A supplier of robotics kits to schools and clubs needs a small two-legged robot that can both walk and roll on wheels. Pupils of about twelve and up build it in two lessons and then program it. They have small screwdrivers and scissors, and all soldering is done beforehand. The robot runs indoors on tables and hard floors, at 10 to 35 °C. It passes through the gates of a class obstacle course and sees what stands in front of it.

It is programmed over a micro-B USB lead (plug body up to 12 × 8 mm, its corners rounded by 1 mm or more) without being opened, and driven over Wi-Fi. Children pick it up by its top, so the top must not come away. Teams tell their robots apart by a bright colour that they can change by hand. The clubs already own balance chargers for two-cell lithium packs, with a three-pin plug at 2.5 mm pitch, and the pack must come out for charging without tools.

The maker is a small workshop with desktop filament printers. It has no money for moulds, and one person packs the kits.

| Target or limit | Value |
|---|---|
| Volume | 200 kits a year |
| Cost of parts | at most €65 a kit |
| Size when rolling, over everything | within 100 wide × 80 deep × 130 high, mm |
| Mass, ready to run | at most 260 g |
| Supply | 7.4 V pack |
| Running time, mixed use | 30 minutes |
| Rolling speed | at least 0.3 m/s |
| Rocking fore and aft when rolling | at most 5° each way |
| Lift of the free foot in a step | at least 4 mm |
| Obstacle sensing | 0.05 to 2 m |
| Pull that the top must hold | 10 N |

---

**Two machines in one**

Walking and rolling ask for different things: walking needs a flat sole and a way to shift the weight, rolling needs a driven wheel. The obvious layout has a hip and an ankle in each leg, plus two driven wheels, so six servos. My mass estimate with four servos is 230 g. Two more at 13.4 g make 257 g before any bracket, horn or wire, which leaves 3 g under the limit, and they cost money too. So each leg gets two micro servos. One tilts an ankle sideways. The other turns a round foot without end. With the foot upright it is a wheel, and with the ankle swung 90° its outer face is a sole. In a step the standing foot's servo swings the whole robot round over that foot, so no hip is needed.

A continuous micro servo turns at about 100 rpm. For 0.3 m/s the wheel must be at least 58 mm across, and the depth limit caps it at 80. I take 71 mm: 1.67 rev/s × 223 mm = 0.37 m/s. The tyre is a 61 × 4 O-ring stretched 3 % into a groove, which costs far less than a made tyre.

**Standing on one foot**

With both soles flat, the foot axes lie 42 mm from the middle and the soles have a radius of 33 mm. Each sole's inner edge is thus 9 mm outside the robot's centre line, and it can't lift a foot while upright. It has to lean. One ankle pushes off to 135° while the other goes to 65°, so the body leans 25° and the standing sole lies flat. I estimate that the weight then falls 7 mm inside the edge and the free foot lifts 5 mm, both still to be tested. The ankle uses 140° of its servo's 180°.

Ankle torque: the robot weighs 2.26 N. A sole's inner edge lies 16 mm from the ankle axis, so on one foot, with the weight at that edge, the ankle holds 2.26 × 16 = 36 N·mm. The servo stalls at 180 N·mm, and I allow a third of that, 60 N·mm, steadily. In push-off the sole's far edge is 54 mm from the axis. Even the whole weight there makes 122 N·mm, which is below stall.

**Rolling without balancing**

Two wheels on one line need balancing or something to lean on. Active balancing wants a gyro and wheels with feedback, and these servos give none. So each ankle bracket carries a skid 61 mm long, 1.5 mm off the floor. It touches after about 3° of pitch.

When rolling, half the weight acts 17 mm outside each ankle axis, a moment of about 19 N·mm. A lug on the bracket bears on the leg's edge with a lever of 22 mm about the axis and takes it with 0.9 N, so the ankle servos needn't push.

**Legs as a fork**

If the ankle hung on its servo's spline alone, the weight would tilt the output bush. So the leg is a fork. The servo's horn sits in the rear cheek, and a printed 6 mm pivot runs in the front one. From pivot tip to horn face the ankle measures 42.7 mm, and the cheeks stand 37.5 mm apart, so it can't be put into a closed fork. The rear cheek is therefore a separate plate, with two pegs and two screws. Both front cheeks and the deck under the body are one piece. The arch between the legs is open so that the skids can swing up into it. At 140° they pass the leg's edge by about 3 mm.

**Body**

The body is 66 mm square with cut corners, split 25 mm above its underside. In a single box almost 56 mm deep inside, nobody could thread a cable tie at the bottom. The lower half takes four screws into the legs, the tied servo leads and the battery bay. The head snaps on over it. Each of the two arms is 1.9 mm thick and 22 mm long and bends 0.7 mm: strain 1.5 × 1.9 × 0.7 / 22² = 0.4 %, or about 12 MPa in PLA. The arms print upright, so this acts across the layers, and I keep it low for that reason. I estimate a pull-off force of 14 to 23 N.

The lid must hold too when it alone is gripped. Sloped catches that open by thumb would let go at a few newtons a side and could miss the 10 N. So the lid's two arms have level catches, which a straight pull can't slide off. They reach 0.7 mm under the head's edges, or 0.5 mm on one side if the lid sits toward the other, and 5 N a side bends each arm inward by about 0.1 mm. Their level faces overhang by only 0.9 mm, which prints without support. To open the lid, one hand presses in the two pads that show in slots in the head's side walls, and the other pushes up the band round the rim, which lifts the lid by its lugs. The arms are 1.2 mm thick and 18 mm long and bend 0.7 mm: strain 1.5 × 1.2 × 0.7 / 18² = 0.4 %, as in the base's arms.

An ultrasonic module with a rated range of 0.02 to 4 m makes the eyes. Its orange face plate slides into the head from above. An orange headband goes over the rim, and the lid's two lugs keep it down. Band and face plate carry the team's colour, and both come out by hand once the lid is off.

**Material and process**

A simple mould at some €3,000 adds €15 to each of the first year's 200 kits, for one piece only. So every plastic piece that we make is printed in PLA. It is stiff and prints cleanly, and 35 °C is well below its softening point. This asks for 45° bevels and corbels in place of level overhangs. It also asks me to turn the most loaded pieces for strength: the ankles lie on their outer face, so that skid and pivot run along the layers.

**Power and wiring**

Four stalled servos at 0.8 A, the controller at 0.2 A and the sensor draw 3.4 A at 5 V. The servos take 6 V at most, so they can't run straight off the pack. A linear regulator would burn 2.4 V × 3.4 A = 8 W inside a closed plastic head. I use a switching converter rated 6 A. It sits on an upright carrier board with the Wi-Fi controller, the switch and the plugs, and the board replaces loose wiring that pupils would get wrong. The USB socket faces an opening in the right wall.

Each ankle's two leads leave at its inner end, loop in the arch and rise through a 32 × 3.6 mm slot, which a servo plug passes. Behind the slot they are tied to a post. About 50 mm of each lead is free, and the full swing takes up some 40.

**Building and charging it**

Each ankle gets its foot servo, then its ankle servo, which is first run to the rolling position. The horns are laid in the back plate's pockets, the ankles pushed in and screwed, and the whole set slides onto the legs from behind. Then come base, ties, the plugged-up board, head, face, battery, band and lid, and last the feet.

To charge, the lid comes off, the plug is pulled, and the pack is lifted out in its holder by a grip that stands above the rim. To replace a servo, the back plate comes off to the rear, because its tongues sit in slots that are open there. The head comes off too, and the leg's tie is cut.

**Check against the brief**

- Size: met, at 90.8 wide, 72.4 deep (sensor cans to switch button) and 117.2 high.
- Gates: not shown, as the brief gives no gate width. Standing, the robot is 2 × (42 + 35.5) = 155 mm wide, so the buyer must say how wide the gates are and whether it has to walk through them too.
- Mass: 230 g by estimate, to be weighed.
- Speed: 0.37 m/s at the servo's rated speed, to be tested under load.
- Rocking: met, about 3° at the skids plus half a degree of pivot slack. Hard braking is to be tested.
- Foot lift: 5 mm estimated, to be tested.
- Sensing: met by the module's rating.
- Supply and charging: met. The pack's own three-pin plug goes into the charger.
- Running time: to be tested. The pack holds 7.4 V × 0.36 Ah = 2.7 Wh, so 30 minutes allows 5.3 W on average.
- Pull on the top: 14 to 23 N estimated when the robot is held by its head. When the lid alone is gripped, its level catches take 5 N a side and keep at least 0.4 mm of their hold by estimate. Both are to be tested before any kit is released, the lid also with a hand squeezing the head over its pads.
- USB: met, the plug's body passes an opening of 12.6 × 9 mm.
- Building in two lessons: to be tested.
- Cost: not costed. The parts list must be priced against the €65 before release. Four servos in place of six, printing without moulds and O-ring tyres serve it.
- Volume: 200 a year suits printing.

Some weak spots stay open. The foot servo's bush alone carries the foot. On one leg the weight passes 26 mm from its axis, which tilts it with about 59 N·mm. The servo's maker must confirm that the bush bears this, or the foot gets a bearing of its own. A lid pad pressed 1.8 mm in, more than twice what it needs, strains its arm by 1 % and may crack it. It needs a stop behind it, which isn't in the model yet. The servo plugs aren't keyed, so all four go on the same way round, and white print, still to be added to the board, must name each header's servo and show the side of its brown core. A horn meets its spline only within half a tooth, 8.6°, and the control software trims the rest. Only one ankle at a time may pass 120°: with both at 140° each foot would reach 0.9 mm past the middle, and they would collide. The control software must bar this in pupils' programs too. Nothing is sealed, and PLA will sag in a hot car.

design.py (build123d, millimetres) builds the pieces and their assembly, and ends with product, the parts list, where each made piece names the folder of its shop programs. Its other words: bodies: what moves as one, the first standing still; joins: how the copies of a body hold; joints: a tree, each at 0 in the pose drawn; holds_by: the pair that keeps a setting, or hand, or load; flexible: thin and springy; stops: copies that meet at the end of a range; rolls: how it runs on the floor; cables: drawn only; order: each copy with the way it comes from, and how far; show: about six seconds of the product at work; along: threaded on before the wire is fixed; in_place: wound, tied or threaded where it sits; yearly: how many are made in a year; spec: the ratings, loads, sizes and flows of such a product; drives: what moves each axis; balances: it walks, flies, swims or balances. Part 1 of 2:

FILE: design.py
"""Two-legged kit robot that walks on its round feet and rolls on their rims. Drawn rolling: x to its left, y backward, z up."""
import math

from build123d import *


# Skeleton
ANKLE_X, ANKLE_Z = 25, 18.5  # the ankle axes run fore and aft
FOOT_RISE = 17  # foot axis above the ankle axis
AXLE_Z = ANKLE_Z + FOOT_RISE
ANKLE_RANGE = 140  # of the servo's 180: 0 rolling, 90 standing, the rest to lean the body over the other foot
STAND, STANCE, PUSH_OFF = 90, 65, 135  # in a step one ankle pushes the weight past the other sole's edge; that sole then lies flat and the first lifts by 5
HORN_ANGLE = 11

# Printed fits
PLAY, POCKET_PLAY, RUN_PLAY, KEY_PLAY, LEAD_IN = 0.2, 0.25, 0.3, 0.1, 0.4
PILOT, CLEAR, SCREW_L, BACK_SCREW_L = 1.6, 2.4, 8, 10  # for the 2 mm tapping screws

# Base and head
BODY, CORNER, WALL, FLOOR = 66, 5, 1.8, 2
BASE_Z, BASE_H, BASE_BEVEL, HEAD_H = 52.4, 25, 5, 32.6
SEAM_Z, INSIDE = BASE_Z + BASE_H, BODY / 2 - WALL
TOP_Z = SEAM_Z + HEAD_H
LIP_T, LIP_H = 1.2, 3  # the base's lip inside the head
SNAP_Y, SNAP_W, SNAP_GAP, CATCH = -6, 20, 0.6, 35  # snap arms of base and lid
BASE_SNAP_T, BASE_SNAP_L, BASE_BARB = 1.9, 22, 0.9  # the robot is carried by its head
LID_SNAP_T, LID_SNAP_L, LID_BARB = 1.2, 18, 0.9  # their catches are level, so that a straight pull can't open the lid
PRESS_W, PRESS_H = 12, 6  # pads on the lid's arms, pressed in through slots in the head to let it go
SNAP_YS, BASE_SNAP_Z, LID_SNAP_Z = (SNAP_Y - SNAP_W / 2, SNAP_Y + SNAP_W / 2), 85, TOP_Z - LID_SNAP_L  # their edges, and the tips of their barbs
WINDOW_W, WINDOW_Z, WINDOW_CORNER = 51, 84.2, 2.2
USB_W, USB_H = 9, 12.6  # opening for a USB micro-B plug in the right wall
DECK_SCREWS = [(x, y) for x in (-21, 21) for y in (1, 17)]
CABLE_SLOT, CABLE_Y = (32, 3.6), -0.6  # through floor and deck; a servo plug passes it
TIE_X, TIE_POST, TIE_LIFT = 9, (8, 2, 6), 1  # behind the slot each leg's leads are tied to a post
TIE_Y, TIE_W, TIE_T, TIE_HEAD = CABLE_Y + CABLE_SLOT[1] / 2, 2.5, 1, (5, 3.6, 4.5)

# Band, lid and face plate
BAND, BAND_CORNER, BAND_H, BAND_WEB = 72, 7, 4.6, 1.2
BAND_Z = TOP_Z + BAND_WEB - BAND_H
KNOT_D, KNOT_X = 7, -37.5
FRONT_TAIL = [(-36.8, -1), (-38.4, -7), (-42.7, -13), (-44, -8), (-39.4, -1.5)]
REAR_TAIL = [(-36.8, 1), (-40, 1.5), (-41.4, 7), (-39.8, 13), (-37.6, 8)]
LID, LID_CORNER, LID_SKIRT, LID_BEVEL, LID_T = 65.4, 8.4, 2.2, 5, 1.6
LUG_W, LUG_OUT = 20, 1
FACE_W, FACE_Z, FACE_BACK = 53.8, 83.2, -24.4
FACE_T, FACE_H, EYE_BORE = FACE_BACK + INSIDE - PLAY, TOP_Z - FACE_Z - PLAY, 16.5

# Ultrasonic module, HC-SR04
EYE_Z, EYE_PITCH, CAN_D, CAN_L, MESH_D = 96, 26, 16, 12, 13.2
SENSOR_PCB, CRYSTAL, CRYSTAL_Y = (45, 20, 1.6), (11.05, 4.65, 3.5), 7.5  # crystal in an HC-49/S case
SENSOR_TAIL_Y, SENSOR_TAIL_D, SENSOR_TAIL_H, RELIEF_PLAY = -8.7, 1.8, 1.5, 0.6  # the header's soldered ends on the cans' side
SENSOR_PIN_Z, SENSOR_PIN_END = -3, -11  # angled header behind its lower edge

# Legs
LEG_FRONT, LEG_T, LEG_BACK, BACK_T = -17.4, 2.4, 22.5, 3.4
BOSS_D, BOSS_H, BOSS_EDGE, PIVOT_D, PIVOT_L = 12.6, 3, 1, 6, 4
ARCH_X, ARCH_Z, WAIST_X, WAIST_Z = 3, 38.6, 26.7, 45
DECK_X, DECK_T = 28, 2
RIB_X, RIB_W, RIB_H, BEAM_L, KNEE_X = DECK_SCREWS[-1][0], 3, 6, 8, 14  # ribs, rear beam and front fillet under the deck
KEEL_X, KEEL_Z = 7.5, 40  # the block that takes the back plate's screws
BACK_SCREW_X, BACK_SCREW_Z, PEG_X, PEG_Z, PEG_D = 3.8, 43.4, 12, 49.4, 3
TONGUE_X, TONGUE_W = 18, 8  # the back plate's tongues in the floor
HORN_LEAN = 17  # of the ankle horn toward the middle

# Ankle bracket, from the ankle axis
ANKLE_FRONT, ANKLE_WALL, ANKLE_OUT, ANKLE_IN = -14.6, 1.6, 12.8, -18.5
ANKLE_LOW, ANKLE_TOP, POST_L = -9, 25.5, 7
ROOF_T, KERB_Y, KERB_TOP = 1.2, -5.5, -3.8
LEAD_SLOT = (-11.5, -3)  # in the roof, for the foot servo's lead and plug
LEAD_CHANNEL = 5  # for the ankle servo's lead
STOP_R, STOP_OUT = 2, 3  # the lug that bears on the leg when rolling
SKID_W, SKID_H, SKID_L, SKID_LIFT, SKID_WEB = 4.4, 4.5, 61, 1.5, 26

# Foot
FOOT_X, FOOT_D, FOOT_W, FOOT_FLOOR = 39, 66, 6.4, 2  # its back runs 1.2 clear of the bracket and skid
DISH_D, DISH_MOUTH = 58, 62.4
CORD, TYRE_D = 4, 2 * AXLE_Z  # O-ring 61 x 4, stretched 3 %
GUSSETS, GUSSET_TIP, GUSSET_W = 6, 19.5, 6
HUB_H, HUB_WALL, HUB_BLEND = 4.6, 1.2, 0.8
ARM_SCREW_D, ARM_SCREW_L, ARM_SCREW_HEAD, ARM_SCREW_SUNK = 1.6, 4, 3, 0.5  # two screws hold the foot to its horn from behind
ARM_HOLES, ARM_HOLE, ARM_CLEAR = [(-7, 0), (7, 0)], 1.2, 2

# Micro servo of the MG90S size: 22.8 x 12.2 case, ears 27.8 apart, 21-tooth spline with M2 thread
SERVO_L, SERVO_W, SERVO_AX, SERVO_UP, SERVO_DOWN = 22.8, 12.2, 6.1, 6.8, 15.9
EARS_L, EAR_T, EAR_PITCH, EAR_HOLE = 32.3, 2.5, 27.8, 2
SERVO_COLLAR, SERVO_COLLAR_H, SERVO_GEAR = 11.6, 4, 5.6
SPLINE_D, SPLINE_TEETH, SPLINE_H, HORN_SCREW = 4.8, 21, 3, 2
SERVO_MID = SERVO_AX - SERVO_L / 2
EAR_HOLES = [SERVO_MID - EAR_PITCH / 2, SERVO_MID + EAR_PITCH / 2]
SPLINE_TOP, LEAD_Z = SERVO_UP + SERVO_COLLAR_H + SPLINE_H, 4 - SERVO_DOWN
HORN_HUB, HORN_H, HORN_SOCKET, HORN_WEB = 7, 5.2, 2.5, 0.8
HORN_REACH, HORN_ROOT, HORN_TIP, HORN_T = 16, 5.8, 4, 1.6
HORN_TOP = SPLINE_TOP - HORN_SOCKET + HORN_H
ANKLE_EAR_Y = LEG_BACK + HORN_T - HORN_TOP  # undersides of the ears
FOOT_EAR_X = FOOT_X + HUB_H - HORN_TOP

# Battery, the holder that it is lifted out by, and the holder's bay
BATTERY, BATTERY_Y, BATTERY_PLAY, BATTERY_LEAD_Z = (46, 13, 20), -11, 0.5, 15
PAD, PAD_GAP = (30, 8, 3), 2  # the foam is squeezed by a third
HOLDER_WALL, HOLDER_BAR, HOLDER_KNEE, HOLDER_NOTCH, GRIP_W = 1.6, 2, 6, 6, 16
HOLDER_X, HOLDER_D, HOLDER_Z = BATTERY[0] / 2 + BATTERY_PLAY + HOLDER_WALL, BATTERY[1] + 2 * BATTERY_PLAY, BASE_Z + FLOOR
HOLDER_H = TOP_Z + LID_SKIRT + LID_BEVEL - LID_T - RUN_PLAY - HOLDER_Z  # it ends just under the lid, which keeps it down
BATTERY_Z = HOLDER_Z + HOLDER_WALL
BAY_H, BAY_WALL, BAY_GAP = 16, 1.6, 34
BAY_FRONT, BAY_BACK = BATTERY_Y - HOLDER_D / 2 - POCKET_PLAY, BATTERY_Y + HOLDER_D / 2 + POCKET_PLAY

# Carrier board, upright in grooves at the back; places from its middle
BOARD_W, BOARD_H, BOARD_T, BOARD_Y, BOARD_Z, GROOVE = 58, 50, 1.6, 22.5, 83, 2
PITCH, PIN, PIN_TAIL, PIN_OUT, SOCKET_H, PLUG_L = 2.54, 0.64, 3, 6, 8.5, 14  # 2.54 mm headers
CONTROLLER, CONTROLLER_AT, CONTROLLER_ROWS, CONTROLLER_NOSE = (34.2, 25.6, 1), (-13.2, 11.5), 22.86, 3
USB_SOCKET = (5.6, 7.5, 2.6)  # micro-B, on the controller's underside
USB_Y = BOARD_Y - BOARD_T - SOCKET_H - PITCH + USB_SOCKET[2] / 2
CONVERTER, CONVERTER_AT = (12.2, 12.2, 3.75), (19.5, -3)
SERVO_HEADERS = [(x, -14.5) for x in (-13.5, -4.5, 4.5, 13.5)]
SENSOR_HEADER, BATTERY_SOCKET, CAPACITOR_AT, CAPACITOR_PITCH = (-19.5, -20.3), (20.5, 21.6), (22, -19.5), 3.5
XH_PITCH, XH_END, XH_W, XH_H, XH_PLUG_TOP = 2.5, 2.45, 5.75, 7, 9.8  # JST XH
SWITCH_AT, SWITCH_W, SWITCH_H, SWITCH_ROW = (0, SEAM_Z - BOARD_Z), 7, 7.2, 5
SWITCH_STEM, SWITCH_TRAVEL, CAP_D, CAP_TOP, BUTTON_HOLE = 3, 2.5, 6, 13.5, 7.2
CORE, BATTERY_CORE = 1.1, 1.3  # insulated wires

UP = (Align.CENTER, Align.CENTER, Align.MIN)
DOWN = (Align.CENTER, Align.CENTER, Align.MAX)
SIDES = (1, -1)


def block(xs, ys, zs, mode=Mode.ADD):
    """A box between two x, two y and two z, in the part being built."""
    corner = [min(v) for v in (xs, ys, zs)]
    add(Solid.make_box(*(max(v) - min(v) for v in (xs, ys, zs)), Plane(corner)), mode=mode)


def octagon(size, corner, inset=0, z=0):
    """A square with cut corners, drawn in by inset."""
    with BuildSketch(Plane.XY.offset(z)) as outline:
        Rectangle(size - 2 * inset, size - 2 * inset)
        chamfer(outline.vertices(), corner - inset * (2 - math.sqrt(2)))
    return outline.sketch


def prism(points, ys):
    """An outline in x and z, drawn through from one y to the other."""
    outline = Wire.make_polygon([(x, min(ys), z) for x, z in points])
    return Solid.extrude(Face(outline), (0, abs(ys[1] - ys[0]), 0))


def barb_nose(high):
    """How far a barb's 30 degree lead-in reaches past its tip."""
    return 0.2 + high * math.sqrt(3)


def barb(side, z, way, height, play=0, catch=CATCH):
    """A snap barb at a side wall, tip at z: a lead-in toward way (1 up, -1 down), a steep catch behind."""
    root, high = INSIDE - PLAY, height + play
    points = [(root, z - way * (0.2 + high * math.tan(math.radians(catch)))), (root + high, z - way * 0.2), (root + high, z + way * 0.2), (root, z + way * barb_nose(high))]
    return prism([(side * x, v) for x, v in points], (SNAP_YS[0] - 4 * play, SNAP_YS[1] + 4 * play))


def row(count, pitch=PITCH):
    return [(k - (count - 1) / 2) * pitch for k in range(count)]


def horn_outline(arms, grow=0):
    """A servo horn's hub and tapered arms, the first along +x."""
    tip = HORN_REACH - HORN_TIP / 2
    with BuildSketch() as outline:
        Circle(HORN_HUB / 2 + grow)
        with PolarLocations(0, arms):
            Polygon((0, -HORN_ROOT / 2 - grow), (tip, -HORN_TIP / 2 - grow), (tip, HORN_TIP / 2 + grow), (0, HORN_ROOT / 2 + grow), align=None)
            with Locations((tip, 0)):
                Circle(HORN_TIP / 2 + grow)
    return outline.sketch


def horn_pocket(arms, play):
    """The pocket for a horn's arms under z = 0, with a lead-in."""
    outlines = [Pos(0, 0, z) * horn_outline(arms, grow).face().outer_wire() for grow, z in ((play + 0.3, 0), (play, -0.3), (play, -HORN_T))]
    return Solid.make_loft(outlines, ruled=True)


def boss_normal(x, z, turn):
    """The direction from the ankle axis to where a leg's edge, coming from x, z, touches the round boss."""
    dx, dz = x - ANKLE_X, z - ANKLE_Z
    angle = math.atan2(dz, dx) + turn * math.acos(BOSS_D / 2 / math.hypot(dx, dz))
    return math.cos(angle), math.sin(angle)


def legs_outline():
    """Both legs and the arch between them, seen from the front; the origin is on the base's underside."""
    touch = [(ANKLE_X + nx * BOSS_D / 2, ANKLE_Z + nz * BOSS_D / 2) for nx, nz in (boss_normal(ARCH_X, ARCH_Z, 1), boss_normal(WAIST_X, WAIST_Z, -1))]
    half = [(ARCH_X, ARCH_Z), *touch, (WAIST_X, WAIST_Z), (DECK_X, BASE_Z - DECK_T), (DECK_X, BASE_Z)]
    with BuildSketch() as outline:
        Polygon(*[(x, z - BASE_Z) for x, z in half + [(-x, z) for x, z in half[::-1]]], align=None)
        with Locations(*[(s * ANKLE_X, ANKLE_Z - BASE_Z) for s in SIDES]):
            Circle(BOSS_D / 2)
    return outline.sketch


def facing_front(y):
    """A sketch plane at y with x across and z up; it extrudes forward."""
    return Plane.XZ.offset(-y)


def make_base():
    lip_out, lip_in = WALL + PLAY, WALL + PLAY + LIP_T
    bay_x, tip = HOLDER_X + POCKET_PLAY, BASE_SNAP_Z - BASE_Z
    root, end, arm_out, arm_in = tip - BASE_SNAP_L, tip + barb_nose(BASE_BARB), INSIDE - SNAP_GAP, INSIDE - SNAP_GAP - BASE_SNAP_T
    with BuildPart() as base:
        loft([octagon(BODY, CORNER, inset, z) for inset, z in ((BASE_BEVEL, 0), (0, BASE_BEVEL), (0, BASE_H))], ruled=True)
        loft([octagon(BODY, CORNER, inset, BASE_H + z) for inset, z in ((lip_out, 0), (lip_out, LIP_H - 0.6), (lip_out + 0.3, LIP_H))], ruled=True)
        room = ((BASE_BEVEL + 0.5, FLOOR), (WALL, BASE_BEVEL + 0.7), (WALL, BASE_H - 3), (lip_in, BASE_H - 1.4), (lip_in, BASE_H + LIP_H))
        loft([octagon(BODY, CORNER, inset, z) for inset, z in room], ruled=True, mode=Mode.SUBTRACT)
        for s in SIDES:
            # snap arm: it stands on a corbel, clear of the wall, and rises through a gap in the lip
            block((s * arm_in, s * INSIDE), (SNAP_YS[0] - 1, SNAP_YS[1] + 1), (root, BASE_H + LIP_H), Mode.SUBTRACT)
            arm = [(arm_in, root), (INSIDE, root - SNAP_GAP - BASE_SNAP_T), (INSIDE, root), (arm_out, root), (arm_out, BASE_H + LIP_H), (INSIDE - PLAY, BASE_H + LIP_H + 1), (INSIDE - PLAY, end), (arm_in, end)]
            add(prism([(s * x, z) for x, z in arm], SNAP_YS))
            add(barb(s, tip, 1, BASE_BARB))
            # post for the cable tie; its top flares, so that the tie stays on
            half, top = TIE_POST[0] / 2, FLOOR + TIE_POST[2]
            flank = [(half, FLOOR), (half, top - 2), (half + 1, top - 1), (half + 1, top)]
            add(prism([(s * TIE_X + x, z) for x, z in flank + [(-x, z) for x, z in flank[::-1]]], (TIE_Y, TIE_Y + TIE_POST[1])))
            # groove for the board's edge
            post = [(BOARD_W / 2 - GROOVE, FLOOR), (BODY / 2 - BASE_BEVEL, FLOOR), (INSIDE, BASE_BEVEL + 0.2), (INSIDE, BASE_H), (BOARD_W / 2 - GROOVE, BASE_H)]
            add(prism([(s * x, z) for x, z in post], (BOARD_Y - BOARD_T - WALL, BOARD_Y + WALL)))
        add(board_room(BASE_Z, BASE_H, -1), mode=Mode.SUBTRACT)
        # battery bay, with a lead-in at its mouth; its rear wall is open in front of the tie posts, for the hand that threads the ties
        with BuildPart() as bay:
            block((-bay_x - BAY_WALL, bay_x + BAY_WALL), (BAY_FRONT - BAY_WALL, BAY_BACK + BAY_WALL), (FLOOR, BAY_H))
            block((-bay_x, bay_x), (BAY_FRONT, BAY_BACK), (FLOOR, BAY_H), Mode.SUBTRACT)
            chamfer(bay.faces().sort_by(Axis.Z)[-1].inner_wires()[0].edges(), LEAD_IN)
            chamfer(bay.edges().filter_by(Axis.Z).sort_by_distance((0, BATTERY_Y, FLOOR))[-4:], 1)
            block((-BAY_GAP / 2, BAY_GAP / 2), (BAY_BACK - LEAD_IN, BAY_BACK + BAY_WALL), (FLOOR, BAY_H), Mode.SUBTRACT)
        # floor: cable slot, screw holes, and slots for the back plate's tongues, which are open to the rear and let air in
        with BuildSketch():
            with Locations((0, CABLE_Y)):
                SlotOverall(*CABLE_SLOT)
            with Locations(*DECK_SCREWS):
                Circle(CLEAR / 2)
            with Locations(*[(s * TONGUE_X, LEG_BACK - PLAY) for s in SIDES]):
                Rectangle(TONGUE_W + 2 * PLAY, BODY / 2 - LEG_BACK, align=(Align.CENTER, Align.MIN))
        extrude(amount=FLOOR, mode=Mode.SUBTRACT)
        # the switch's body passes the lip, its button lies in the seam
        block((-SWITCH_W / 2 - 1, SWITCH_W / 2 + 1), (BODY / 2 - lip_in - 1, INSIDE), (BASE_H - SWITCH_W, BASE_H + LIP_H), Mode.SUBTRACT)
        with Locations(Location((0, BODY / 2, BASE_H), (90, 0, 0))):
            Cylinder(BUTTON_HOLE / 2, 2 * lip_in, mode=Mode.SUBTRACT)
    return base.part


def board_room(origin_z, mouth, way):
    """The room of the carrier board in a shell whose origin is at origin_z, with a lead-in at the mouth; way is where the groove runs from there."""
    low, high = BOARD_Z - BOARD_H / 2 - origin_z, BOARD_Z + BOARD_H / 2 + PLAY - origin_z
    half, end = BOARD_T / 2 + PLAY, high if way > 0 else low
    side = [(half + LEAD_IN, mouth - way * 4), (half + LEAD_IN, mouth), (half, mouth + way), (half, end)]
    outline = Wire.make_polygon([(-BOARD_W / 2 - PLAY, BOARD_Y - BOARD_T / 2 + y, z) for y, z in side + [(-y, z) for y, z in side[::-1]]])
    return Solid.extrude(Face(outline), (BOARD_W + 2 * PLAY, 0, 0))


def make_head():
    clear, sill = LIP_H + 0.4, FACE_Z - SEAM_Z  # all ribs start above the base's lip
    sensor_back = FACE_BACK + SENSOR_PCB[2] + RUN_PLAY
    catch_low, catch_top = LID_SNAP_Z - barb_nose(LID_BARB) - PLAY - SEAM_Z, LID_SNAP_Z + 0.2 + PLAY - SEAM_Z
    rails = ((FACE_W / 2 - GROOVE, 1.5, (FACE_BACK + PLAY, sensor_back)), (SENSOR_PCB[0] / 2 - GROOVE, 3, (sensor_back, sensor_back + WALL)),
             (BOARD_W / 2 - GROOVE, LEAD_IN, (BOARD_Y - BOARD_T - WALL, BOARD_Y + WALL)))
    with BuildPart() as head:
        loft([octagon(BODY, CORNER, inset, z) for inset, z in ((0.3, 0), (0, 0.3), (0, HEAD_H - LEAD_IN), (LEAD_IN, HEAD_H))], ruled=True)
        extrude(octagon(BODY, CORNER, WALL), amount=HEAD_H, mode=Mode.SUBTRACT)
        # the face plate stands on a ledge; rails stand behind it, behind the sensor, and round the carrier board's edges
        with BuildSketch(Plane.YZ):
            Polygon((-INSIDE, clear), (sill - clear - INSIDE, sill), (-INSIDE, sill), align=None)
        extrude(amount=WINDOW_W / 2, both=True)
        for s in SIDES:
            for reach, top, ys in rails:
                add(prism([(s * INSIDE, clear), (s * INSIDE, HEAD_H), (s * (reach + top), HEAD_H), (s * reach, HEAD_H - top - 0.2), (s * reach, clear + INSIDE - reach)], ys))
            add(barb(s, BASE_SNAP_Z - SEAM_Z, 1, BASE_BARB, 0.1), mode=Mode.SUBTRACT)
            # the lid's catches bear under level edges, on both sides of a slot for the pad that frees them
            block((s * (INSIDE - PLAY), s * (INSIDE + LID_BARB)), (SNAP_YS[0] - 2 * PLAY, SNAP_YS[1] + 2 * PLAY), (catch_low, catch_top), Mode.SUBTRACT)
            block((s * (INSIDE - PLAY), s * (BODY / 2 + 1)), (SNAP_Y - PRESS_W / 2 - RUN_PLAY, SNAP_Y + PRESS_W / 2 + RUN_PLAY), (catch_low, HEAD_H), Mode.SUBTRACT)
        add(board_room(SEAM_Z, clear + INSIDE - BOARD_W / 2 + GROOVE, 1), mode=Mode.SUBTRACT)
        with BuildSketch(facing_front(-INSIDE)) as window:
            with Locations((0, WINDOW_Z - SEAM_Z)):
                Rectangle(WINDOW_W, HEAD_H, align=(Align.CENTER, Align.MIN))
            chamfer(window.vertices(), WINDOW_CORNER)
        extrude(amount=WALL, mode=Mode.SUBTRACT)
        with BuildSketch(Plane.YZ.offset(-INSIDE)) as usb:
            with Locations((USB_Y, BOARD_Z + CONTROLLER_AT[1] - SEAM_Z)):
                Rectangle(USB_W, USB_H)
            chamfer(usb.vertices(), 1.2)
        extrude(amount=-WALL, mode=Mode.SUBTRACT)
        with Locations(Location((0, BODY / 2, 0), (90, 0, 0))):
            Cylinder(BUTTON_HOLE / 2, 2 * WALL, mode=Mode.SUBTRACT)  # the switch's button
    return head.part


def make_band():
    seat = BAND_H - BAND_WEB
    with BuildPart() as band:
        loft([octagon(BAND, BAND_CORNER, inset, z) for inset, z in ((0, 0), (0, BAND_H - 0.3), (0.3, BAND_H))], ruled=True)
        with BuildSketch() as knot:  # the knot and its two tails
            for tail in (FRONT_TAIL, REAR_TAIL):
                Polygon(*tail[::-1], align=None)
            fillet(knot.vertices(), 0.6)
            with Locations((KNOT_X, 0)):
                Circle(KNOT_D / 2)
        extrude(amount=BAND_H)
        # it goes over the head, and its corner webs lie on the head's rim
        loft([octagon(BODY, CORNER, -gap, z) for gap, z in ((PLAY + LEAD_IN, 0), (PLAY, LEAD_IN), (PLAY, seat))], ruled=True, mode=Mode.SUBTRACT)
        extrude(octagon(LID, LID_CORNER, -PLAY), amount=BAND_H, mode=Mode.SUBTRACT)
    return band.part


def make_lid():
    top, tip = LID_SKIRT + LID_BEVEL, LID_SNAP_Z - TOP_Z
    end, arm_out, arm_in = tip - barb_nose(LID_BARB), INSIDE - PLAY, INSIDE - PLAY - LID_SNAP_T
    with BuildPart() as lid:
        loft([octagon(LID, LID_CORNER, inset, z) for inset, z in ((0.3, 0), (0, 0.3), (0, LID_SKIRT), (LID_BEVEL, top))], ruled=True)
        loft([octagon(LID, LID_CORNER, inset, z) for inset, z in ((2.4, 0), (2.4, LID_SKIRT), (LID_BEVEL + 0.8, top - LID_T))], ruled=True, mode=Mode.SUBTRACT)
        for s in SIDES:
            # lug: the bevel runs on over the band and keeps it down; the band, pushed up by hand, lifts the lid by it
            lug = [(LID / 2 - 1, BAND_WEB), (LID / 2 + LUG_OUT, BAND_WEB), (LID / 2 + LUG_OUT, BAND_WEB + 0.4), (LID / 2 - 1, LID_SKIRT + 1)]
            add(prism([(s * x, z) for x, z in lug], (-LUG_W / 2, LUG_W / 2)))
            arm = [(arm_out, end), (arm_out, LID_SKIRT + 0.5), (arm_in, LID_SKIRT + 1.5), (arm_in, end)]
            add(prism([(s * x, z) for x, z in arm], SNAP_YS))
            add(barb(s, tip, -1, LID_BARB, catch=0))
            # the pad lies just inside the head's outer face and passes the band
            pad = [(arm_in, end), (LID / 2, end), (LID / 2, tip + PRESS_H), (arm_in, tip + PRESS_H + LID / 2 - arm_in)]
            add(prism([(s * x, z) for x, z in pad], (SNAP_Y - PRESS_W / 2, SNAP_Y + PRESS_W / 2)))
    return lid.part


def make_battery_holder():
    """A frame round the pack, with a stem and a grip that stands above the head's rim. The pack is pushed in from the front, and is charged in it."""
    window_h = BATTERY[2] + PAD_GAP
    ceiling, lead_z = HOLDER_WALL + window_h, HOLDER_WALL + BATTERY_LEAD_Z
    shoulder, stem = ceiling + HOLDER_BAR, HOLDER_BAR / 2
    half = [(HOLDER_X - 1, 0), (HOLDER_X, 1), (HOLDER_X, shoulder - 1), (HOLDER_X - 1, shoulder), (stem + HOLDER_KNEE, shoulder), (stem, shoulder + HOLDER_KNEE),
            (stem, HOLDER_H - HOLDER_BAR - 1), (stem + 1, HOLDER_H - HOLDER_BAR), (GRIP_W / 2, HOLDER_H - HOLDER_BAR), (GRIP_W / 2, HOLDER_H)]
    with BuildPart() as holder:
        with BuildSketch(facing_front(HOLDER_D / 2)):
            Polygon(*half, *[(-x, z) for x, z in half[::-1]], align=None)
            with Locations((0, HOLDER_WALL)):
                Rectangle(2 * (HOLDER_X - HOLDER_WALL), window_h, align=(Align.CENTER, Align.MIN), mode=Mode.SUBTRACT)
        extrude(amount=HOLDER_D)
        with BuildSketch(Plane.YZ):  # a ramp that presses the foam down as the pack goes in
            Polygon((-HOLDER_D / 2, ceiling), (2 - HOLDER_D / 2, ceiling), (-HOLDER_D / 2, ceiling + PAD[2] - PAD_GAP), align=None)
        extrude(amount=PAD[0] / 2 + 1, both=True, mode=Mode.SUBTRACT)
        block((BATTERY[0] / 2, HOLDER_X), (-HOLDER_D / 2, BATTERY_CORE), (lead_z - HOLDER_NOTCH / 2, lead_z + HOLDER_NOTCH / 2), Mode.SUBTRACT)  # for the pack's lead
    return holder.part


def make_face_plate():
    eyes = [(s * EYE_PITCH / 2, 0) for s in SIDES]
    with BuildPart() as plate:
        with BuildSketch() as outline:
            with Locations((0, FACE_Z - EYE_Z)):
                Rectangle(FACE_W, FACE_H, align=(Align.CENTER, Align.MIN))
            chamfer(outline.vertices().group_by(Axis.Y)[0], 1)
        extrude(amount=FACE_T)
        chamfer(plate.faces().sort_by(Axis.Z)[0].edges(), LEAD_IN)
        with Locations(*eyes):
            Hole(EYE_BORE / 2)
            Cone(EYE_BORE / 2 + LEAD_IN, EYE_BORE / 2, LEAD_IN, align=UP, mode=Mode.SUBTRACT)
        with BuildSketch():  # room for the sensor's crystal
            with Locations((0, CRYSTAL_Y)):
                SlotOverall(*(size + 2 * RELIEF_PLAY for size in CRYSTAL[:2]))
        extrude(amount=CRYSTAL[2] + RELIEF_PLAY, mode=Mode.SUBTRACT)
        with BuildSketch():  # and for the soldered ends of its header
            with Locations((0, SENSOR_TAIL_Y)):
                SlotCenterToCenter(3 * PITCH, SENSOR_TAIL_D + 4 * RELIEF_PLAY)
        extrude(amount=SENSOR_TAIL_H + RELIEF_PLAY, mode=Mode.SUBTRACT)
    return plate.part


def make_legs():
    axes = [(s * ANKLE_X, ANKLE_Z - BASE_Z) for s in SIDES]
    inner = LEG_FRONT + LEG_T
    with BuildPart() as legs:
        extrude(facing_front(inner) * legs_outline(), amount=LEG_T)
        with BuildSketch(facing_front(LEG_FRONT)):
            with Locations(*axes):
                Circle(BOSS_D / 2)
        extrude(amount=BOSS_H)
        fillet(legs.edges().group_by(Axis.Y)[0], BOSS_EDGE)
        # the deck under the base, with its ribs, rear beam and screw bosses
        block((-DECK_X, DECK_X), (inner, LEG_BACK), (-DECK_T, 0))
        for s in SIDES:
            block((s * RIB_X - RIB_W / 2, s * RIB_X + RIB_W / 2), (inner, LEG_BACK), (-RIB_H, 0))
        block((-RIB_X, RIB_X), (LEG_BACK - BEAM_L, LEG_BACK), (-RIB_H, 0))
        block((-KEEL_X, KEEL_X), (LEG_BACK - BEAM_L, LEG_BACK), (KEEL_Z - BASE_Z, 0))
        with BuildSketch(Plane.YZ):
            Polygon((inner, -DECK_T), (inner, -RIB_H), (inner + RIB_H - DECK_T, -DECK_T), align=None)
        extrude(amount=KNEE_X, both=True)
        with Locations(*DECK_SCREWS):
            Cylinder(2.6, SCREW_L - FLOOR, align=DOWN)
            CounterSinkHole(PILOT / 2, PILOT / 2 + LEAD_IN, SCREW_L, 90)
        with BuildSketch():
            with Locations((0, CABLE_Y)):
                SlotOverall(*CABLE_SLOT)
        extrude(amount=-DECK_T, mode=Mode.SUBTRACT)
        with BuildSketch(Plane.XY.offset(-DECK_T)):  # the slot's edge is broken for the leads
            with Locations((0, CABLE_Y)):
                SlotOverall(*(size + DECK_T for size in CABLE_SLOT))
        extrude(amount=DECK_T / 2, taper=45, mode=Mode.SUBTRACT)
        with Locations(*[Location((x, inner, z), (-90, 0, 0)) for x, z in axes]):  # blind seats for the ankles' pivots
            CounterSinkHole(PIVOT_D / 2 + RUN_PLAY, PIVOT_D / 2 + RUN_PLAY + LEAD_IN, PIVOT_L, 90)
        with Locations(*[Location((s * BACK_SCREW_X, LEG_BACK, BACK_SCREW_Z - BASE_Z), (-90, 0, 0)) for s in SIDES]):
            CounterSinkHole(PILOT / 2, PILOT / 2 + LEAD_IN, BEAM_L, 90)
        with Locations(*[Location((s * PEG_X, LEG_BACK, PEG_Z - BASE_Z), (-90, 0, 0)) for s in SIDES]):
            CounterSinkHole(PEG_D / 2 + PLAY, PEG_D / 2 + PLAY + LEAD_IN, PEG_D + 0.5, 90)
    return legs.part


def make_leg_back_plate():
    """The rear cheek of both legs. It lies flat, its inner face up at z = 0."""
    with BuildPart() as plate:
        with BuildSketch():
            add(legs_outline())
            with Locations(*[(s * TONGUE_X, 0) for s in SIDES]):
                Polygon((-TONGUE_W / 2, 0), (TONGUE_W / 2, 0), (TONGUE_W / 2, FLOOR - 0.8), (TONGUE_W / 2 - 0.6, FLOOR - 0.2), (0.6 - TONGUE_W / 2, FLOOR - 0.2), (-TONGUE_W / 2, FLOOR - 0.8), align=None)
        extrude(amount=-BACK_T)
        with Locations(*[(s * PEG_X, PEG_Z - BASE_Z) for s in SIDES]):
            Cylinder(PEG_D / 2, PEG_D, align=UP)
        chamfer(plate.edges().group_by(Axis.Z)[-1], LEAD_IN)
        for s in SIDES:  # each ankle horn lies keyed in a pocket
            axis = Location((s * ANKLE_X, ANKLE_Z - BASE_Z), 90 + s * HORN_LEAN)
            add(axis * horn_pocket(1, KEY_PLAY), mode=Mode.SUBTRACT)
            with Locations(axis, (s * BACK_SCREW_X, BACK_SCREW_Z - BASE_Z)):
                Hole(CLEAR / 2)
    return plate.part


def make_left_ankle():
    """Built about the ankle axis; it carries both servos of its leg."""
    half = SERVO_W / 2 + POCKET_PLAY
    case_in, case_out = SERVO_AX - SERVO_L - POCKET_PLAY, SERVO_AX + POCKET_PLAY
    ear_in, channel = SERVO_MID - EARS_L / 2, ANKLE_FRONT + ANKLE_WALL
    case_foot, case_top = ANKLE_EAR_Y - SERVO_DOWN, ANKLE_EAR_Y + SERVO_UP
    seat, rear = FOOT_EAR_X + EAR_T - ANKLE_X, LEG_BACK - 0.5
    skid_low, roof = SKID_LIFT - ANKLE_Z, half + ROOF_T
    nx, nz = boss_normal(WAIST_X, WAIST_Z, -1)
    stop_z = ANKLE_TOP - STOP_R
    stop_x = (BOSS_D / 2 + STOP_R + 0.02 - nz * stop_z) / nx
    with BuildPart() as ankle:
        # the ankle servo's box, open at the back and at its inner end; the leads run behind its front wall
        block((ANKLE_IN, ANKLE_OUT), (ANKLE_FRONT, case_top), (ANKLE_LOW, roof))
        block((ANKLE_IN, ANKLE_OUT - ANKLE_WALL), (channel, case_top), (-half, half), Mode.SUBTRACT)
        block(LEAD_SLOT, (channel, case_foot), (half, roof), Mode.SUBTRACT)
        # two rails guide that servo's outer end and bear its ear; its lead and grommet pass between them on the way in
        for s in SIDES:
            block((case_out, ANKLE_OUT), (case_foot, ANKLE_EAR_Y), (s * LEAD_CHANNEL / 2, s * half))
        # the post that its inner ear is screwed to, a kerb along that end, and the shelf between the two servos
        block((ear_in, case_in), (ANKLE_EAR_Y - POST_L, ANKLE_EAR_Y), (ANKLE_LOW, roof))
        block((ANKLE_IN - 1, case_in), (KERB_Y, ANKLE_EAR_Y), (ANKLE_LOW, KERB_TOP))
        block((FOOT_EAR_X - SERVO_DOWN - ANKLE_X, ANKLE_OUT), (-SERVO_AX, case_top), (half, FOOT_RISE - half))
        # the frame that the foot servo's ears are screwed to
        block((seat, ANKLE_OUT), (ANKLE_FRONT, rear), (half, ANKLE_TOP))
        block((stop_x, ANKLE_OUT), (ANKLE_FRONT, channel), (half, ANKLE_TOP))
        block((seat - EAR_T - 2, ANKLE_OUT), (-case_out, -case_in), (FOOT_RISE - half, FOOT_RISE + half), Mode.SUBTRACT)
        for mouth in (Plane((seat, -SERVO_MID, FOOT_RISE), (0, 1, 0), (1, 0, 0)), Plane((SERVO_MID, ANKLE_EAR_Y, 0), (1, 0, 0), (0, -1, 0))):
            with BuildSketch(mouth):  # lead-in of each servo's pocket
                Rectangle(case_out - case_in + 2 * LEAD_IN, 2 * half + 2 * LEAD_IN)
            extrude(amount=LEAD_IN, taper=45, mode=Mode.SUBTRACT)
        with BuildSketch(facing_front(channel)):  # the stop
            with Locations((stop_x, stop_z)):
                Circle(STOP_R)
                Rectangle(ANKLE_OUT - stop_x, 2 * STOP_R, align=(Align.MIN, Align.CENTER))
        extrude(amount=ANKLE_WALL + STOP_OUT)
        with BuildSketch(facing_front(ANKLE_FRONT)):  # the pivot
            Circle(PIVOT_D / 2)
        extrude(amount=PIVOT_L)
        chamfer(ankle.edges().group_by(Axis.Y)[0], LEAD_IN)
        with BuildPart() as skid:  # a bar with round noses and broken edges, on a web
            with BuildSketch(Plane.YZ.offset(ANKLE_OUT)) as side:
                with Locations((0, skid_low)):
                    Rectangle(SKID_L, SKID_H, align=(Align.CENTER, Align.MIN))
                fillet(side.vertices().group_by(Axis.Y)[-1], SKID_H - 1.2)
                fillet(side.vertices().group_by(Axis.Y)[0], 0.8)
            extrude(amount=-SKID_W)
            chamfer(skid.faces().filter_by(Axis.X).edges(), LEAD_IN)
            block((ANKLE_OUT - SKID_W, ANKLE_OUT), (-SKID_WEB / 2, SKID_WEB / 2), (skid_low + SKID_H / 2, ANKLE_LOW))
        with Locations(Location((EAR_HOLES[0], ANKLE_EAR_Y, 0), (-90, 0, 0)), *[Location((seat, -y, FOOT_RISE), (0, -90, 0)) for y in EAR_HOLES]):
            Cylinder(PILOT / 2, POST_L, align=DOWN, mode=Mode.SUBTRACT)
            Cone(PILOT / 2, PILOT / 2 + 0.3, 0.3, align=DOWN, mode=Mode.SUBTRACT)
    return ankle.part


def make_right_ankle():
    with BuildPart() as ankle:
        add(mirror(make_left_ankle(), Plane.YZ, mode=Mode.PRIVATE))
    return ankle.part


def make_foot():
    rim, centre, mid = FOOT_D / 2, (TYRE_D - CORD) / 2, FOOT_W / 2
    touch = CORD / 2 / math.sqrt(2)
    flank = touch + rim - (centre - touch)  # the groove's flanks lie at 45 degrees
    with BuildPart() as foot:
        with BuildSketch(Plane.XZ):
            with BuildLine():
                Polyline((centre - touch, mid + touch), (rim, mid + flank), (rim, FOOT_W), (DISH_MOUTH / 2, FOOT_W), (DISH_D / 2, FOOT_FLOOR), (0, FOOT_FLOOR), (0, 0), (rim, 0), (rim, mid - flank), (centre - touch, mid - touch))
                ThreePointArc((centre - touch, mid - touch), (centre - CORD / 2, mid), (centre - touch, mid + touch))
            make_face()
        revolve(axis=Axis.Z)
        # pointed gussets rise from the floor to the rim
        with BuildPart(mode=Mode.PRIVATE) as gusset:
            with BuildSketch(Plane.XZ):
                Polygon((GUSSET_TIP - 1, FOOT_FLOOR - LEAD_IN), (DISH_MOUTH / 2, FOOT_FLOOR - LEAD_IN), (DISH_MOUTH / 2, FOOT_W - 0.2), align=None)
            extrude(amount=GUSSET_W, both=True)
            with BuildSketch():
                Polygon((GUSSET_TIP - 1, 0), (DISH_MOUTH / 2, -GUSSET_W / 2), (DISH_MOUTH / 2, GUSSET_W / 2), align=None)
            extrude(amount=FOOT_W, mode=Mode.INTERSECT)
        with PolarLocations(0, GUSSETS, 180 / GUSSETS):
            add(gusset.part)
        # the horn's hub centres the foot, and its two arms lie keyed in the pocket
        extrude(horn_outline(2, HUB_WALL), amount=HUB_H)
        floor = foot.faces().filter_by(Plane.XY).filter_by_position(Axis.Z, FOOT_FLOOR, FOOT_FLOOR)[0]
        fillet(floor.inner_wires()[0].edges(), HUB_BLEND)
        add(Pos(0, 0, HUB_H) * horn_pocket(2, KEY_PLAY), mode=Mode.SUBTRACT)
        Hole(HORN_HUB / 2 + KEY_PLAY)
        with Locations(*[Location(at, (180, 0, 0)) for at in ARM_HOLES]):  # for the screws that draw the arms onto the pocket's floor
            CounterSinkHole(ARM_CLEAR / 2, ARM_SCREW_HEAD / 2 + ARM_SCREW_SUNK, HUB_H, 90)
    return foot.part


def make_tyre():
    with BuildPart() as tyre:
        Torus((TYRE_D - CORD) / 2, CORD / 2)
    return tyre.part


def make_servo_case():
    """The ears' underside is z = 0, the output's axis is z, the lead leaves at +x."""
    with BuildPart() as case:
        with Locations((SERVO_MID, 0, -SERVO_DOWN)):
            Box(SERVO_L, SERVO_W, SERVO_UP + SERVO_DOWN, align=UP)
        fillet(case.edges().filter_by(Axis.Z), 0.6)
        for z in (3.6, -10.2):  # seams between lid, middle and floor
            with BuildSketch(Plane.XY.offset(z)):
                with Locations((SERVO_MID, 0)):
                    Rectangle(SERVO_L + 1, SERVO_W + 1)
                    Rectangle(SERVO_L - 0.5, SERVO_W - 0.5, mode=Mode.SUBTRACT)
            extrude(amount=0.25, mode=Mode.SUBTRACT)
        with BuildSketch():
            with Locations((SERVO_MID, 0)):
                RectangleRounded(EARS_L, SERVO_W, 1)
            with Locations(*[(x, 0) for x in EAR_HOLES]):
                Circle(EAR_HOLE / 2, mode=Mode.SUBTRACT)
        extrude(amount=EAR_T)
        with BuildSketch(Plane.XY.offset(SERVO_UP)):
            Circle(SERVO_COLLAR / 2)
            with Locations((-SERVO_COLLAR / 2 - 0.8, 0)):
                Circle(SERVO_GEAR / 2)
        extrude(amount=SERVO_COLLAR_H)
        with Locations((0, 0, SERVO_UP + SERVO_COLLAR_H)):
            Hole(SPLINE_D / 2 + 0.05, 2)
        with Locations((0, 0, SPLINE_TOP - SPLINE_H - 2.05)):  # room for the output's shoulder
            Cylinder(SPLINE_D / 2 + 1.1, 1.1, align=UP, mode=Mode.SUBTRACT)
        with Locations((SERVO_AX, 0, LEAD_Z)):
            Box(3, 3 * CORE + 0.6, CORE + 0.6, mode=Mode.SUBTRACT)
    return case.part


def spline_outline(grow=0):
    with BuildSketch() as outline:
        radii = (SPLINE_D / 2 + grow, SPLINE_D / 2 - 0.3 + grow)
        Polygon(*[(radii[k % 2] * math.cos(k * math.pi / SPLINE_TEETH), radii[k % 2] * math.sin(k * math.pi / SPLINE_TEETH)) for k in range(2 * SPLINE_TEETH)], align=None)
    return outline.sketch


def make_servo_output():
    with BuildPart() as output:
        with Locations((0, 0, SPLINE_TOP - SPLINE_H - 2)):
            Cylinder(SPLINE_D / 2, 2.4, align=UP)
            Cylinder(SPLINE_D / 2 + 1, 1, align=UP)
        extrude(Plane.XY.offset(SPLINE_TOP) * spline_outline(), amount=-SPLINE_H)
        with Locations((0, 0, SPLINE_TOP)):
            Hole(HORN_SCREW / 2, SPLINE_H + 1)
    return output.part


def horn(arms):
    """A horn as it sits on its servo."""
    with BuildPart() as part:
        extrude(Plane.XY.offset(HORN_TOP) * horn_outline(arms), amount=-HORN_T)
        with Locations((0, 0, HORN_TOP)):
            Cylinder(HORN_HUB / 2, HORN_H, align=DOWN)
            CounterBoreHole(1.1, 2.4, HORN_H - HORN_SOCKET - HORN_WEB)
        extrude(Plane.XY.offset(SPLINE_TOP) * spline_outline(0.02), amount=-HORN_SOCKET, mode=Mode.SUBTRACT)
    return part.part


def make_foot_horn():
    with BuildPart() as part:
        add(horn(2))
        with Locations(*[(x, y, HORN_TOP) for x, y in ARM_HOLES]):  # one hole in each arm takes a screw
            Hole(ARM_HOLE / 2)
    return part.part


def make_ankle_horn():
    return horn(1)


def pan_screw(length, head_d, head_h, point):
    """A 2 mm pan-head screw with a cross recess; the head bears on z = 0."""
    with BuildPart() as screw:
        Cylinder(head_d / 2, head_h, align=UP)
        fillet(screw.edges().sort_by(Axis.Z)[-1], 0.8)
        Cylinder(1, length - point, align=DOWN)
        with Locations((0, 0, -length)):
            Cone(max(1 - point, 0.2), 1, point, align=UP)
        with Locations((0, 0, head_h)):
            Box(2.2, 0.5, 1, align=DOWN, mode=Mode.SUBTRACT)
            Box(0.5, 2.2, 1, align=DOWN, mode=Mode.SUBTRACT)
    return screw.part


def make_tapping_screw():
    return pan_screw(SCREW_L, 3.8, 1.66, 1.6)


def make_back_plate_screw():
    return pan_screw(BACK_SCREW_L, 3.8, 1.66, 1.6)


def make_foot_screw():
    return pan_screw(4, 4, 1.6, 0.24)


def make_ankle_screw():
    return pan_screw(8, 4, 1.6, 0.24)


def make_horn_arm_screw():
    """Countersunk, with a flat end; the head's top is z = 0."""
    with BuildPart() as screw:
        Cylinder(ARM_SCREW_D / 2, ARM_SCREW_L, align=DOWN)
        chamfer(screw.edges().sort_by(Axis.Z)[0], 0.2)
        Cone(ARM_SCREW_D / 2, ARM_SCREW_HEAD / 2, (ARM_SCREW_HEAD - ARM_SCREW_D) / 2, align=DOWN)
        Box(1.6, 0.4, 0.6, align=DOWN, mode=Mode.SUBTRACT)
        Box(0.4, 1.6, 0.6, align=DOWN, mode=Mode.SUBTRACT)
    return screw.part


def make_sensor_board():
    """The board's front is z = 0; the cans stand on it."""
    width, height, thick = SENSOR_PCB
    with BuildPart() as board:
        with BuildSketch():
            Rectangle(width, height)
            with GridLocations(width - 4, height - 4, 2, 2):
                Circle(0.9, mode=Mode.SUBTRACT)
        extrude(amount=-thick)
        with BuildSketch():
            with Locations((0, CRYSTAL_Y)):
                SlotOverall(*CRYSTAL[:2])
        extrude(amount=CRYSTAL[2])
        with Locations(*[(x, SENSOR_TAIL_Y) for x in row(4)]):
            Cone(SENSOR_TAIL_D / 2, PIN / 2, SENSOR_TAIL_H, align=UP)
        with Locations(*[(x, 1, -thick) for x in (-15, 0, 15)]):
            Box(4, 9, 1.5, align=DOWN)
        block((-2 * PITCH, 2 * PITCH), (SENSOR_PIN_END, SENSOR_PIN_END + PITCH), (SENSOR_PIN_Z - PITCH / 2, -thick))
        with Locations(*[(x, SENSOR_PIN_END - PIN_OUT / 2, SENSOR_PIN_Z) for x in row(4)]):
            Box(PIN, PIN_OUT, PIN)
    return board.part


def make_sensor_can():
    with BuildPart() as can:
        Cylinder(CAN_D / 2, CAN_L, align=UP)
        fillet(can.edges().sort_by(Axis.Z)[-1], 0.4)
        with Locations((0, 0, CAN_L)):
            Hole(MESH_D / 2, 6)
        with Locations((0, 0, CAN_L - 6)):
            Cone(1, 3.5, 3, align=UP)  # the resonator
    return can.part


def make_sensor_mesh():
    with BuildPart() as mesh:
        with BuildSketch(Plane.XY.offset(CAN_L - 0.3)):
            Circle(MESH_D / 2)
            with Locations(*[Location((x, y), 45) for x in row(11, 1.1) for y in row(11, 1.1) if math.hypot(x, y) < MESH_D / 2 - 0.8]):
                Rectangle(0.5, 0.5, mode=Mode.SUBTRACT)
        extrude(amount=-0.3)
    return mesh.part


def make_battery():
    with BuildPart() as pack:
        Box(*BATTERY, align=UP)
        fillet(pack.edges().filter_by(Axis.Z), 2)
    return pack.part


def make_battery_pad():
    """As sold; its sticky side is z = 0."""
    with BuildPart() as pad:
        Box(*PAD, align=UP)
    return pad.part


def make_cable_tie():
    """Drawn tight round a post, whose front is y = 0, and the six cores that lie on it."""
    width, depth = TIE_POST[0], TIE_POST[1] + CORE
    with BuildPart() as tie:
        with BuildSketch():
            with Locations((0, depth / 2 - CORE)):
                RectangleRounded(width + 2 * TIE_T, depth + 2 * TIE_T, TIE_T)
                Rectangle(width, depth, mode=Mode.SUBTRACT)
        extrude(amount=TIE_W)
        with Locations((0, TIE_POST[1] + (TIE_T + TIE_HEAD[1]) / 2, TIE_W / 2)):
            Box(*TIE_HEAD)
    return tie.part


def board_holes():
    """x, y and drill of each plated hole."""
    holes = [(CONTROLLER_AT[0] + x, CONTROLLER_AT[1] + s * CONTROLLER_ROWS / 2, 0.9) for x in row(8) for s in SIDES]
    holes += [(at[0] + x, at[1], 1) for at in SERVO_HEADERS for x in row(3)]
    holes += [(SENSOR_HEADER[0] + x, SENSOR_HEADER[1], 0.95) for x in row(4, XH_PITCH)]
    holes += [(BATTERY_SOCKET[0] + x, BATTERY_SOCKET[1], 0.95) for x in row(3, XH_PITCH)]
    holes += [(SWITCH_AT[0] + x, SWITCH_AT[1] + y, 0.9) for x in row(3) for y in row(2, SWITCH_ROW)]
    return holes + [(CAPACITOR_AT[0] + x, CAPACITOR_AT[1], 0.8) for x in row(2, CAPACITOR_PITCH)]


def make_carrier_board():
    with BuildPart() as board:
        with BuildSketch():
            Rectangle(BOARD_W, BOARD_H)
            for x, y, drill in board_holes():
                with Locations((x, y)):
                    Circle(drill / 2, mode=Mode.SUBTRACT)
        extrude(amount=BOARD_T)
    return board.part


def make_controller():
    """D1 mini with its headers soldered in; z = 0 lies on the sockets. The radio is on top; the USB socket hangs under the board and looks toward -x."""
    top = PITCH + CONTROLLER[2]
    with BuildPart() as module:
        with BuildSketch(Plane.XY.offset(PITCH)) as pcb:
            Rectangle(*CONTROLLER[:2])
            fillet(pcb.vertices().group_by(Axis.X)[-1], CONTROLLER_NOSE)
        extrude(amount=CONTROLLER[2])
        with GridLocations(0, CONTROLLER_ROWS, 1, 2):
            Box(8 * PITCH, PITCH, PITCH, align=UP)
        with GridLocations(PITCH, CONTROLLER_ROWS, 8, 2):
            Box(PIN, PIN, PIN_OUT, align=DOWN)
        with Locations((CONTROLLER[0] / 2 - 12, 0, top)):
            Box(24, 16, 0.8, align=UP)  # radio module and its shield
        with Locations((2, 0, top)):
            Box(15, 12, 3, align=UP)
        with Locations((2.5 - CONTROLLER[0] / 2, 0, PITCH)):
            Box(*USB_SOCKET, align=DOWN)
        with Locations((1.5 - CONTROLLER[0] / 2, 0, PITCH - USB_SOCKET[2] / 2)):
            Box(5, 6.9, 1.85, mode=Mode.SUBTRACT)
    return module.part


def make_controller_socket():
    with BuildPart() as strip:
        Box(8 * PITCH, 2.5, SOCKET_H, align=UP)
        with GridLocations(PITCH, 0, 8, 1):
            Box(0.6, 0.25, PIN_TAIL, align=DOWN)
            with Locations((0, 0, SOCKET_H)):
                Box(PIN - 0.02, PIN - 0.02, PIN_OUT + 0.5, align=DOWN, mode=Mode.SUBTRACT)
    return strip.part


def make_converter():
    """A shielded module with 25 lands underneath; it is reflowed with the board's other parts."""
    with BuildPart() as module:
        Box(*CONVERTER, align=UP)
        fillet(module.edges().group_by(Axis.Z)[-1], 0.3)
    return module.part


def make_servo_header():
    """A pin strip, its bar and pins as one solid"""
    with BuildPart() as part:
        Box(3 * PITCH, PITCH, PITCH, align=UP)
        with Locations(*[(x, 0, -PIN_TAIL) for x in row(3)]):
            Box(PIN, PIN, PIN_TAIL + PITCH + PIN_OUT, align=UP)
    return part.part


def plug(count):
    """A crimp housing for a 2.54 mm header; its mouth is z = 0."""
    with BuildPart() as part:
        Box(count * PITCH, PITCH, PLUG_L, align=UP)
        with GridLocations(PITCH, 0, count, 1):
            Box(PIN - 0.02, PIN - 0.02, PIN_OUT + 0.5, align=UP, mode=Mode.SUBTRACT)
            with Locations((0, 0, PLUG_L)):
                Box(1.8, 1.8, 2, align=DOWN, mode=Mode.SUBTRACT)
    return part.part


def make_servo_plug():
    return plug(3)


def make_sensor_plug():
    return plug(4)


def xh_socket(count):
    pins = row(count, XH_PITCH)
    length = 2 * (pins[-1] + XH_END)
    with BuildPart() as socket:
        with Locations((0, -0.5)):
            Box(length, XH_W, XH_H, align=UP)
        with Locations((0, -0.5, 2)):
            Box(length - 1.6, XH_W - 1.6, XH_H, align=UP, mode=Mode.SUBTRACT)
        with Locations(*[(s * pins[-1], 2, 3) for s in SIDES]):
            Box(1.2, 1.2, XH_H, align=UP, mode=Mode.SUBTRACT)  # keyways
        with Locations(*[(x, 0, -PIN_TAIL) for x in pins]):
            Box(PIN, PIN, PIN_TAIL + 6, align=UP)
    return socket.part


def xh_plug(count):
    """As it sits in its socket."""
    end_pin = row(count, XH_PITCH)[-1]
    with BuildPart() as part:
        with Locations((0, -0.5, 2)):
            Box(2 * (end_pin + XH_END) - 1.7, XH_W - 1.7, XH_PLUG_TOP - 2, align=UP)
        with Locations(*[(s * end_pin, 1.8, 3.5) for s in SIDES]):
            Box(0.9, 0.8, XH_PLUG_TOP - 3.5, align=UP)  # keys
        with GridLocations(XH_PITCH, 0, count, 1):
            Box(PIN - 0.02, PIN - 0.02, 6.5, align=UP, mode=Mode.SUBTRACT)
            with Locations((0, 0, XH_PLUG_TOP)):
                Box(1.8, 1.8, 2, align=DOWN, mode=Mode.SUBTRACT)
    return part.part


def make_battery_socket():
    return xh_socket(3)


def make_battery_plug():
    return xh_plug(3)


def make_sensor_header():
    return xh_socket(4)


def make_sensor_lead_plug():
    return xh_plug(4)

def make_switch_body():
    with BuildPart() as body:
        Box(SWITCH_W, SWITCH_W, SWITCH_H, align=UP)
        chamfer(body.faces().sort_by(Axis.Z)[-1].edges(), 0.3)
        with Locations((0, 0, SWITCH_H)):
            Box(SWITCH_STEM + 0.2, SWITCH_STEM + 0.2, 3, mode=Mode.SUBTRACT)
        with Locations((0, 0, SWITCH_H - 0.7)):  # room for the stem's foot
            Box(SWITCH_STEM + 1.2, SWITCH_STEM + 1.2, SWITCH_TRAVEL + 1.1, align=DOWN, mode=Mode.SUBTRACT)
        with GridLocations(PITCH, SWITCH_ROW, 3, 2):
            Box(0.6, 0.3, 3.5, align=DOWN)
    return body.part


def make_switch_button():
    with BuildPart() as button:
        with Locations((0, 0, SWITCH_H - 1.75)):
            Box(SWITCH_STEM + 1, SWITCH_STEM + 1, 1, align=UP)
            Box(SWITCH_STEM, SWITCH_STEM, 6, align=UP)
        with Locations((0, 0, CAP_TOP)):
            Cylinder(CAP_D / 2, CAP_TOP - SWITCH_H - SWITCH_TRAVEL - 0.2, align=DOWN)
        fillet(button.edges().sort_by(Axis.Z)[-1], 0.5)
    return button.part


def place(origin, x_dir, z_dir):
    return Plane(origin, x_dir, z_dir).location


def ankle_servo_at(s):
    return place((s * ANKLE_X, ANKLE_EAR_Y, ANKLE_Z), (s, 0, 0), (0, 1, 0))


def ankle_horn_at(s):
    lean = math.radians(HORN_LEAN)
    return place((s * ANKLE_X, ANKLE_EAR_Y, ANKLE_Z), (-s * math.sin(lean), 0, math.cos(lean)), (0, 1, 0))


def foot_servo_at(s):
    return place((s * FOOT_EAR_X, 0, AXLE_Z), (0, -1, 0), (s, 0, 0))


def foot_at(s, x):
    turn = math.radians(HORN_ANGLE)
    return place((s * x, 0, AXLE_Z), (0, math.cos(turn), -math.sin(turn)), (s, 0, 0))


def on_board(at, height=0):
    """A place on the carrier board's front."""
    return place((at[0], BOARD_Y - BOARD_T - height, BOARD_Z + at[1]), (1, 0, 0), (0, -1, 0))


FACE_AT = place((0, FACE_BACK, EYE_Z), (1, 0, 0), (0, -1, 0))
SWITCH_PLACE = place((SWITCH_AT[0], BOARD_Y, SEAM_Z), (1, 0, 0), (0, 1, 0))
SENSOR_PLUG_Y, SENSOR_PLUG_Z = FACE_BACK - SENSOR_PIN_Z, EYE_Z + SENSOR_PIN_END

if __name__ == "__main__":
    case, output, screw = make_servo_case(), make_servo_output(), make_tapping_screw()
    foot, tyre, foot_horn, ankle_horn = make_foot(), make_tyre(), make_foot_horn(), make_ankle_horn()
    back_screw, arm_screw, tie = make_back_plate_screw(), make_horn_arm_screw(), make_cable_tie()
    foot_screw, ankle_screw, can, mesh = make_foot_screw(), make_ankle_screw(), make_sensor_can(), make_sensor_mesh()
    socket, servo_header, servo_plug = make_controller_socket(), make_servo_header(), make_servo_plug()
    assembly = Compound(children=[
        Location((0, 0, BASE_Z)) * make_base(),  # Base-1
        Location((0, 0, SEAM_Z)) * make_head(),  # Head-1
        Location((0, 0, BAND_Z)) * make_band(),  # Band-1
        Location((0, 0, TOP_Z)) * make_lid(),  # Lid-1
        FACE_AT * make_face_plate(),  # Face plate-1
        Location((0, 0, BASE_Z)) * make_legs(),  # Legs-1
        place((0, LEG_BACK, BASE_Z), (1, 0, 0), (0, -1, 0)) * make_leg_back_plate(),  # Leg back plate-1
        Location((ANKLE_X, 0, ANKLE_Z)) * make_left_ankle(),  # Left ankle-1
        Location((-ANKLE_X, 0, ANKLE_Z)) * make_right_ankle(),  # Right ankle-1
        *[foot_at(s, FOOT_X) * foot for s in SIDES],  # Foot
        *[foot_at(s, FOOT_X + FOOT_W / 2) * tyre for s in SIDES],  # Tyre
        *[ankle_servo_at(s) * case for s in SIDES],  # Ankle servo case
        *[ankle_horn_at(s) * output for s in SIDES],  # Ankle servo output
        *[ankle_horn_at(s) * ankle_horn for s in SIDES],  # Ankle horn
        *[ankle_horn_at(s) * Pos(0, 0, LEG_BACK + BACK_T - ANKLE_EAR_Y) * ankle_screw for s in SIDES],  # Ankle horn screw
        *[foot_servo_at(s) * case for s in SIDES],  # Foot servo case
        *[foot_at(s, FOOT_EAR_X) * output for s in SIDES],  # Foot servo output
        *[foot_at(s, FOOT_EAR_X) * foot_horn for s in SIDES],  # Foot horn
        *[foot_at(s, FOOT_EAR_X + SPLINE_TOP + HORN_WEB) * foot_screw for s in SIDES],  # Foot horn screw
        *[foot_at(s, FOOT_X + ARM_SCREW_SUNK) * Location(at, (180, 0, 0)) * arm_screw for s in SIDES for at in ARM_HOLES],  # Horn arm screw
        *[ankle_servo_at(s) * Pos(EAR_HOLES[0], 0, EAR_T) * screw for s in SIDES],  # Tapping screw
        *[foot_servo_at(s) * Location((x, 0, 0), (180, 0, 0)) * screw for s in SIDES for x in EAR_HOLES],  # Tapping screw
        *[Location((s * BACK_SCREW_X, LEG_BACK + BACK_T, BACK_SCREW_Z), (-90, 0, 0)) * back_screw for s in SIDES],  # Back plate screw
        *[Location((x, y, BASE_Z + FLOOR)) * screw for x, y in DECK_SCREWS],  # Tapping screw
        FACE_AT * make_sensor_board(),  # Sensor board-1
        *[FACE_AT * Pos(s * EYE_PITCH / 2, 0) * can for s in SIDES],  # Sensor can
        *[FACE_AT * Pos(s * EYE_PITCH / 2, 0) * mesh for s in SIDES],  # Sensor mesh
        Location((0, BATTERY_Y, BATTERY_Z)) * make_battery(),  # Battery-1
        Location((0, BATTERY_Y, BATTERY_Z + BATTERY[2])) * make_battery_pad(),  # Battery pad-1
        Location((0, BATTERY_Y, HOLDER_Z)) * make_battery_holder(),  # Battery holder-1
        *[Location((s * TIE_X, TIE_Y, BASE_Z + FLOOR + TIE_LIFT)) * tie for s in SIDES],  # Cable tie
        on_board((0, 0), -BOARD_T) * make_carrier_board(),  # Carrier board-1
        *[on_board(CONTROLLER_AT) * Pos(0, s * CONTROLLER_ROWS / 2) * socket for s in SIDES],  # Controller socket
        on_board(CONTROLLER_AT, SOCKET_H) * make_controller(),  # Controller-1
        on_board(CONVERTER_AT) * make_converter(),  # Converter-1
        *[on_board(at) * servo_header for at in SERVO_HEADERS],  # Servo header
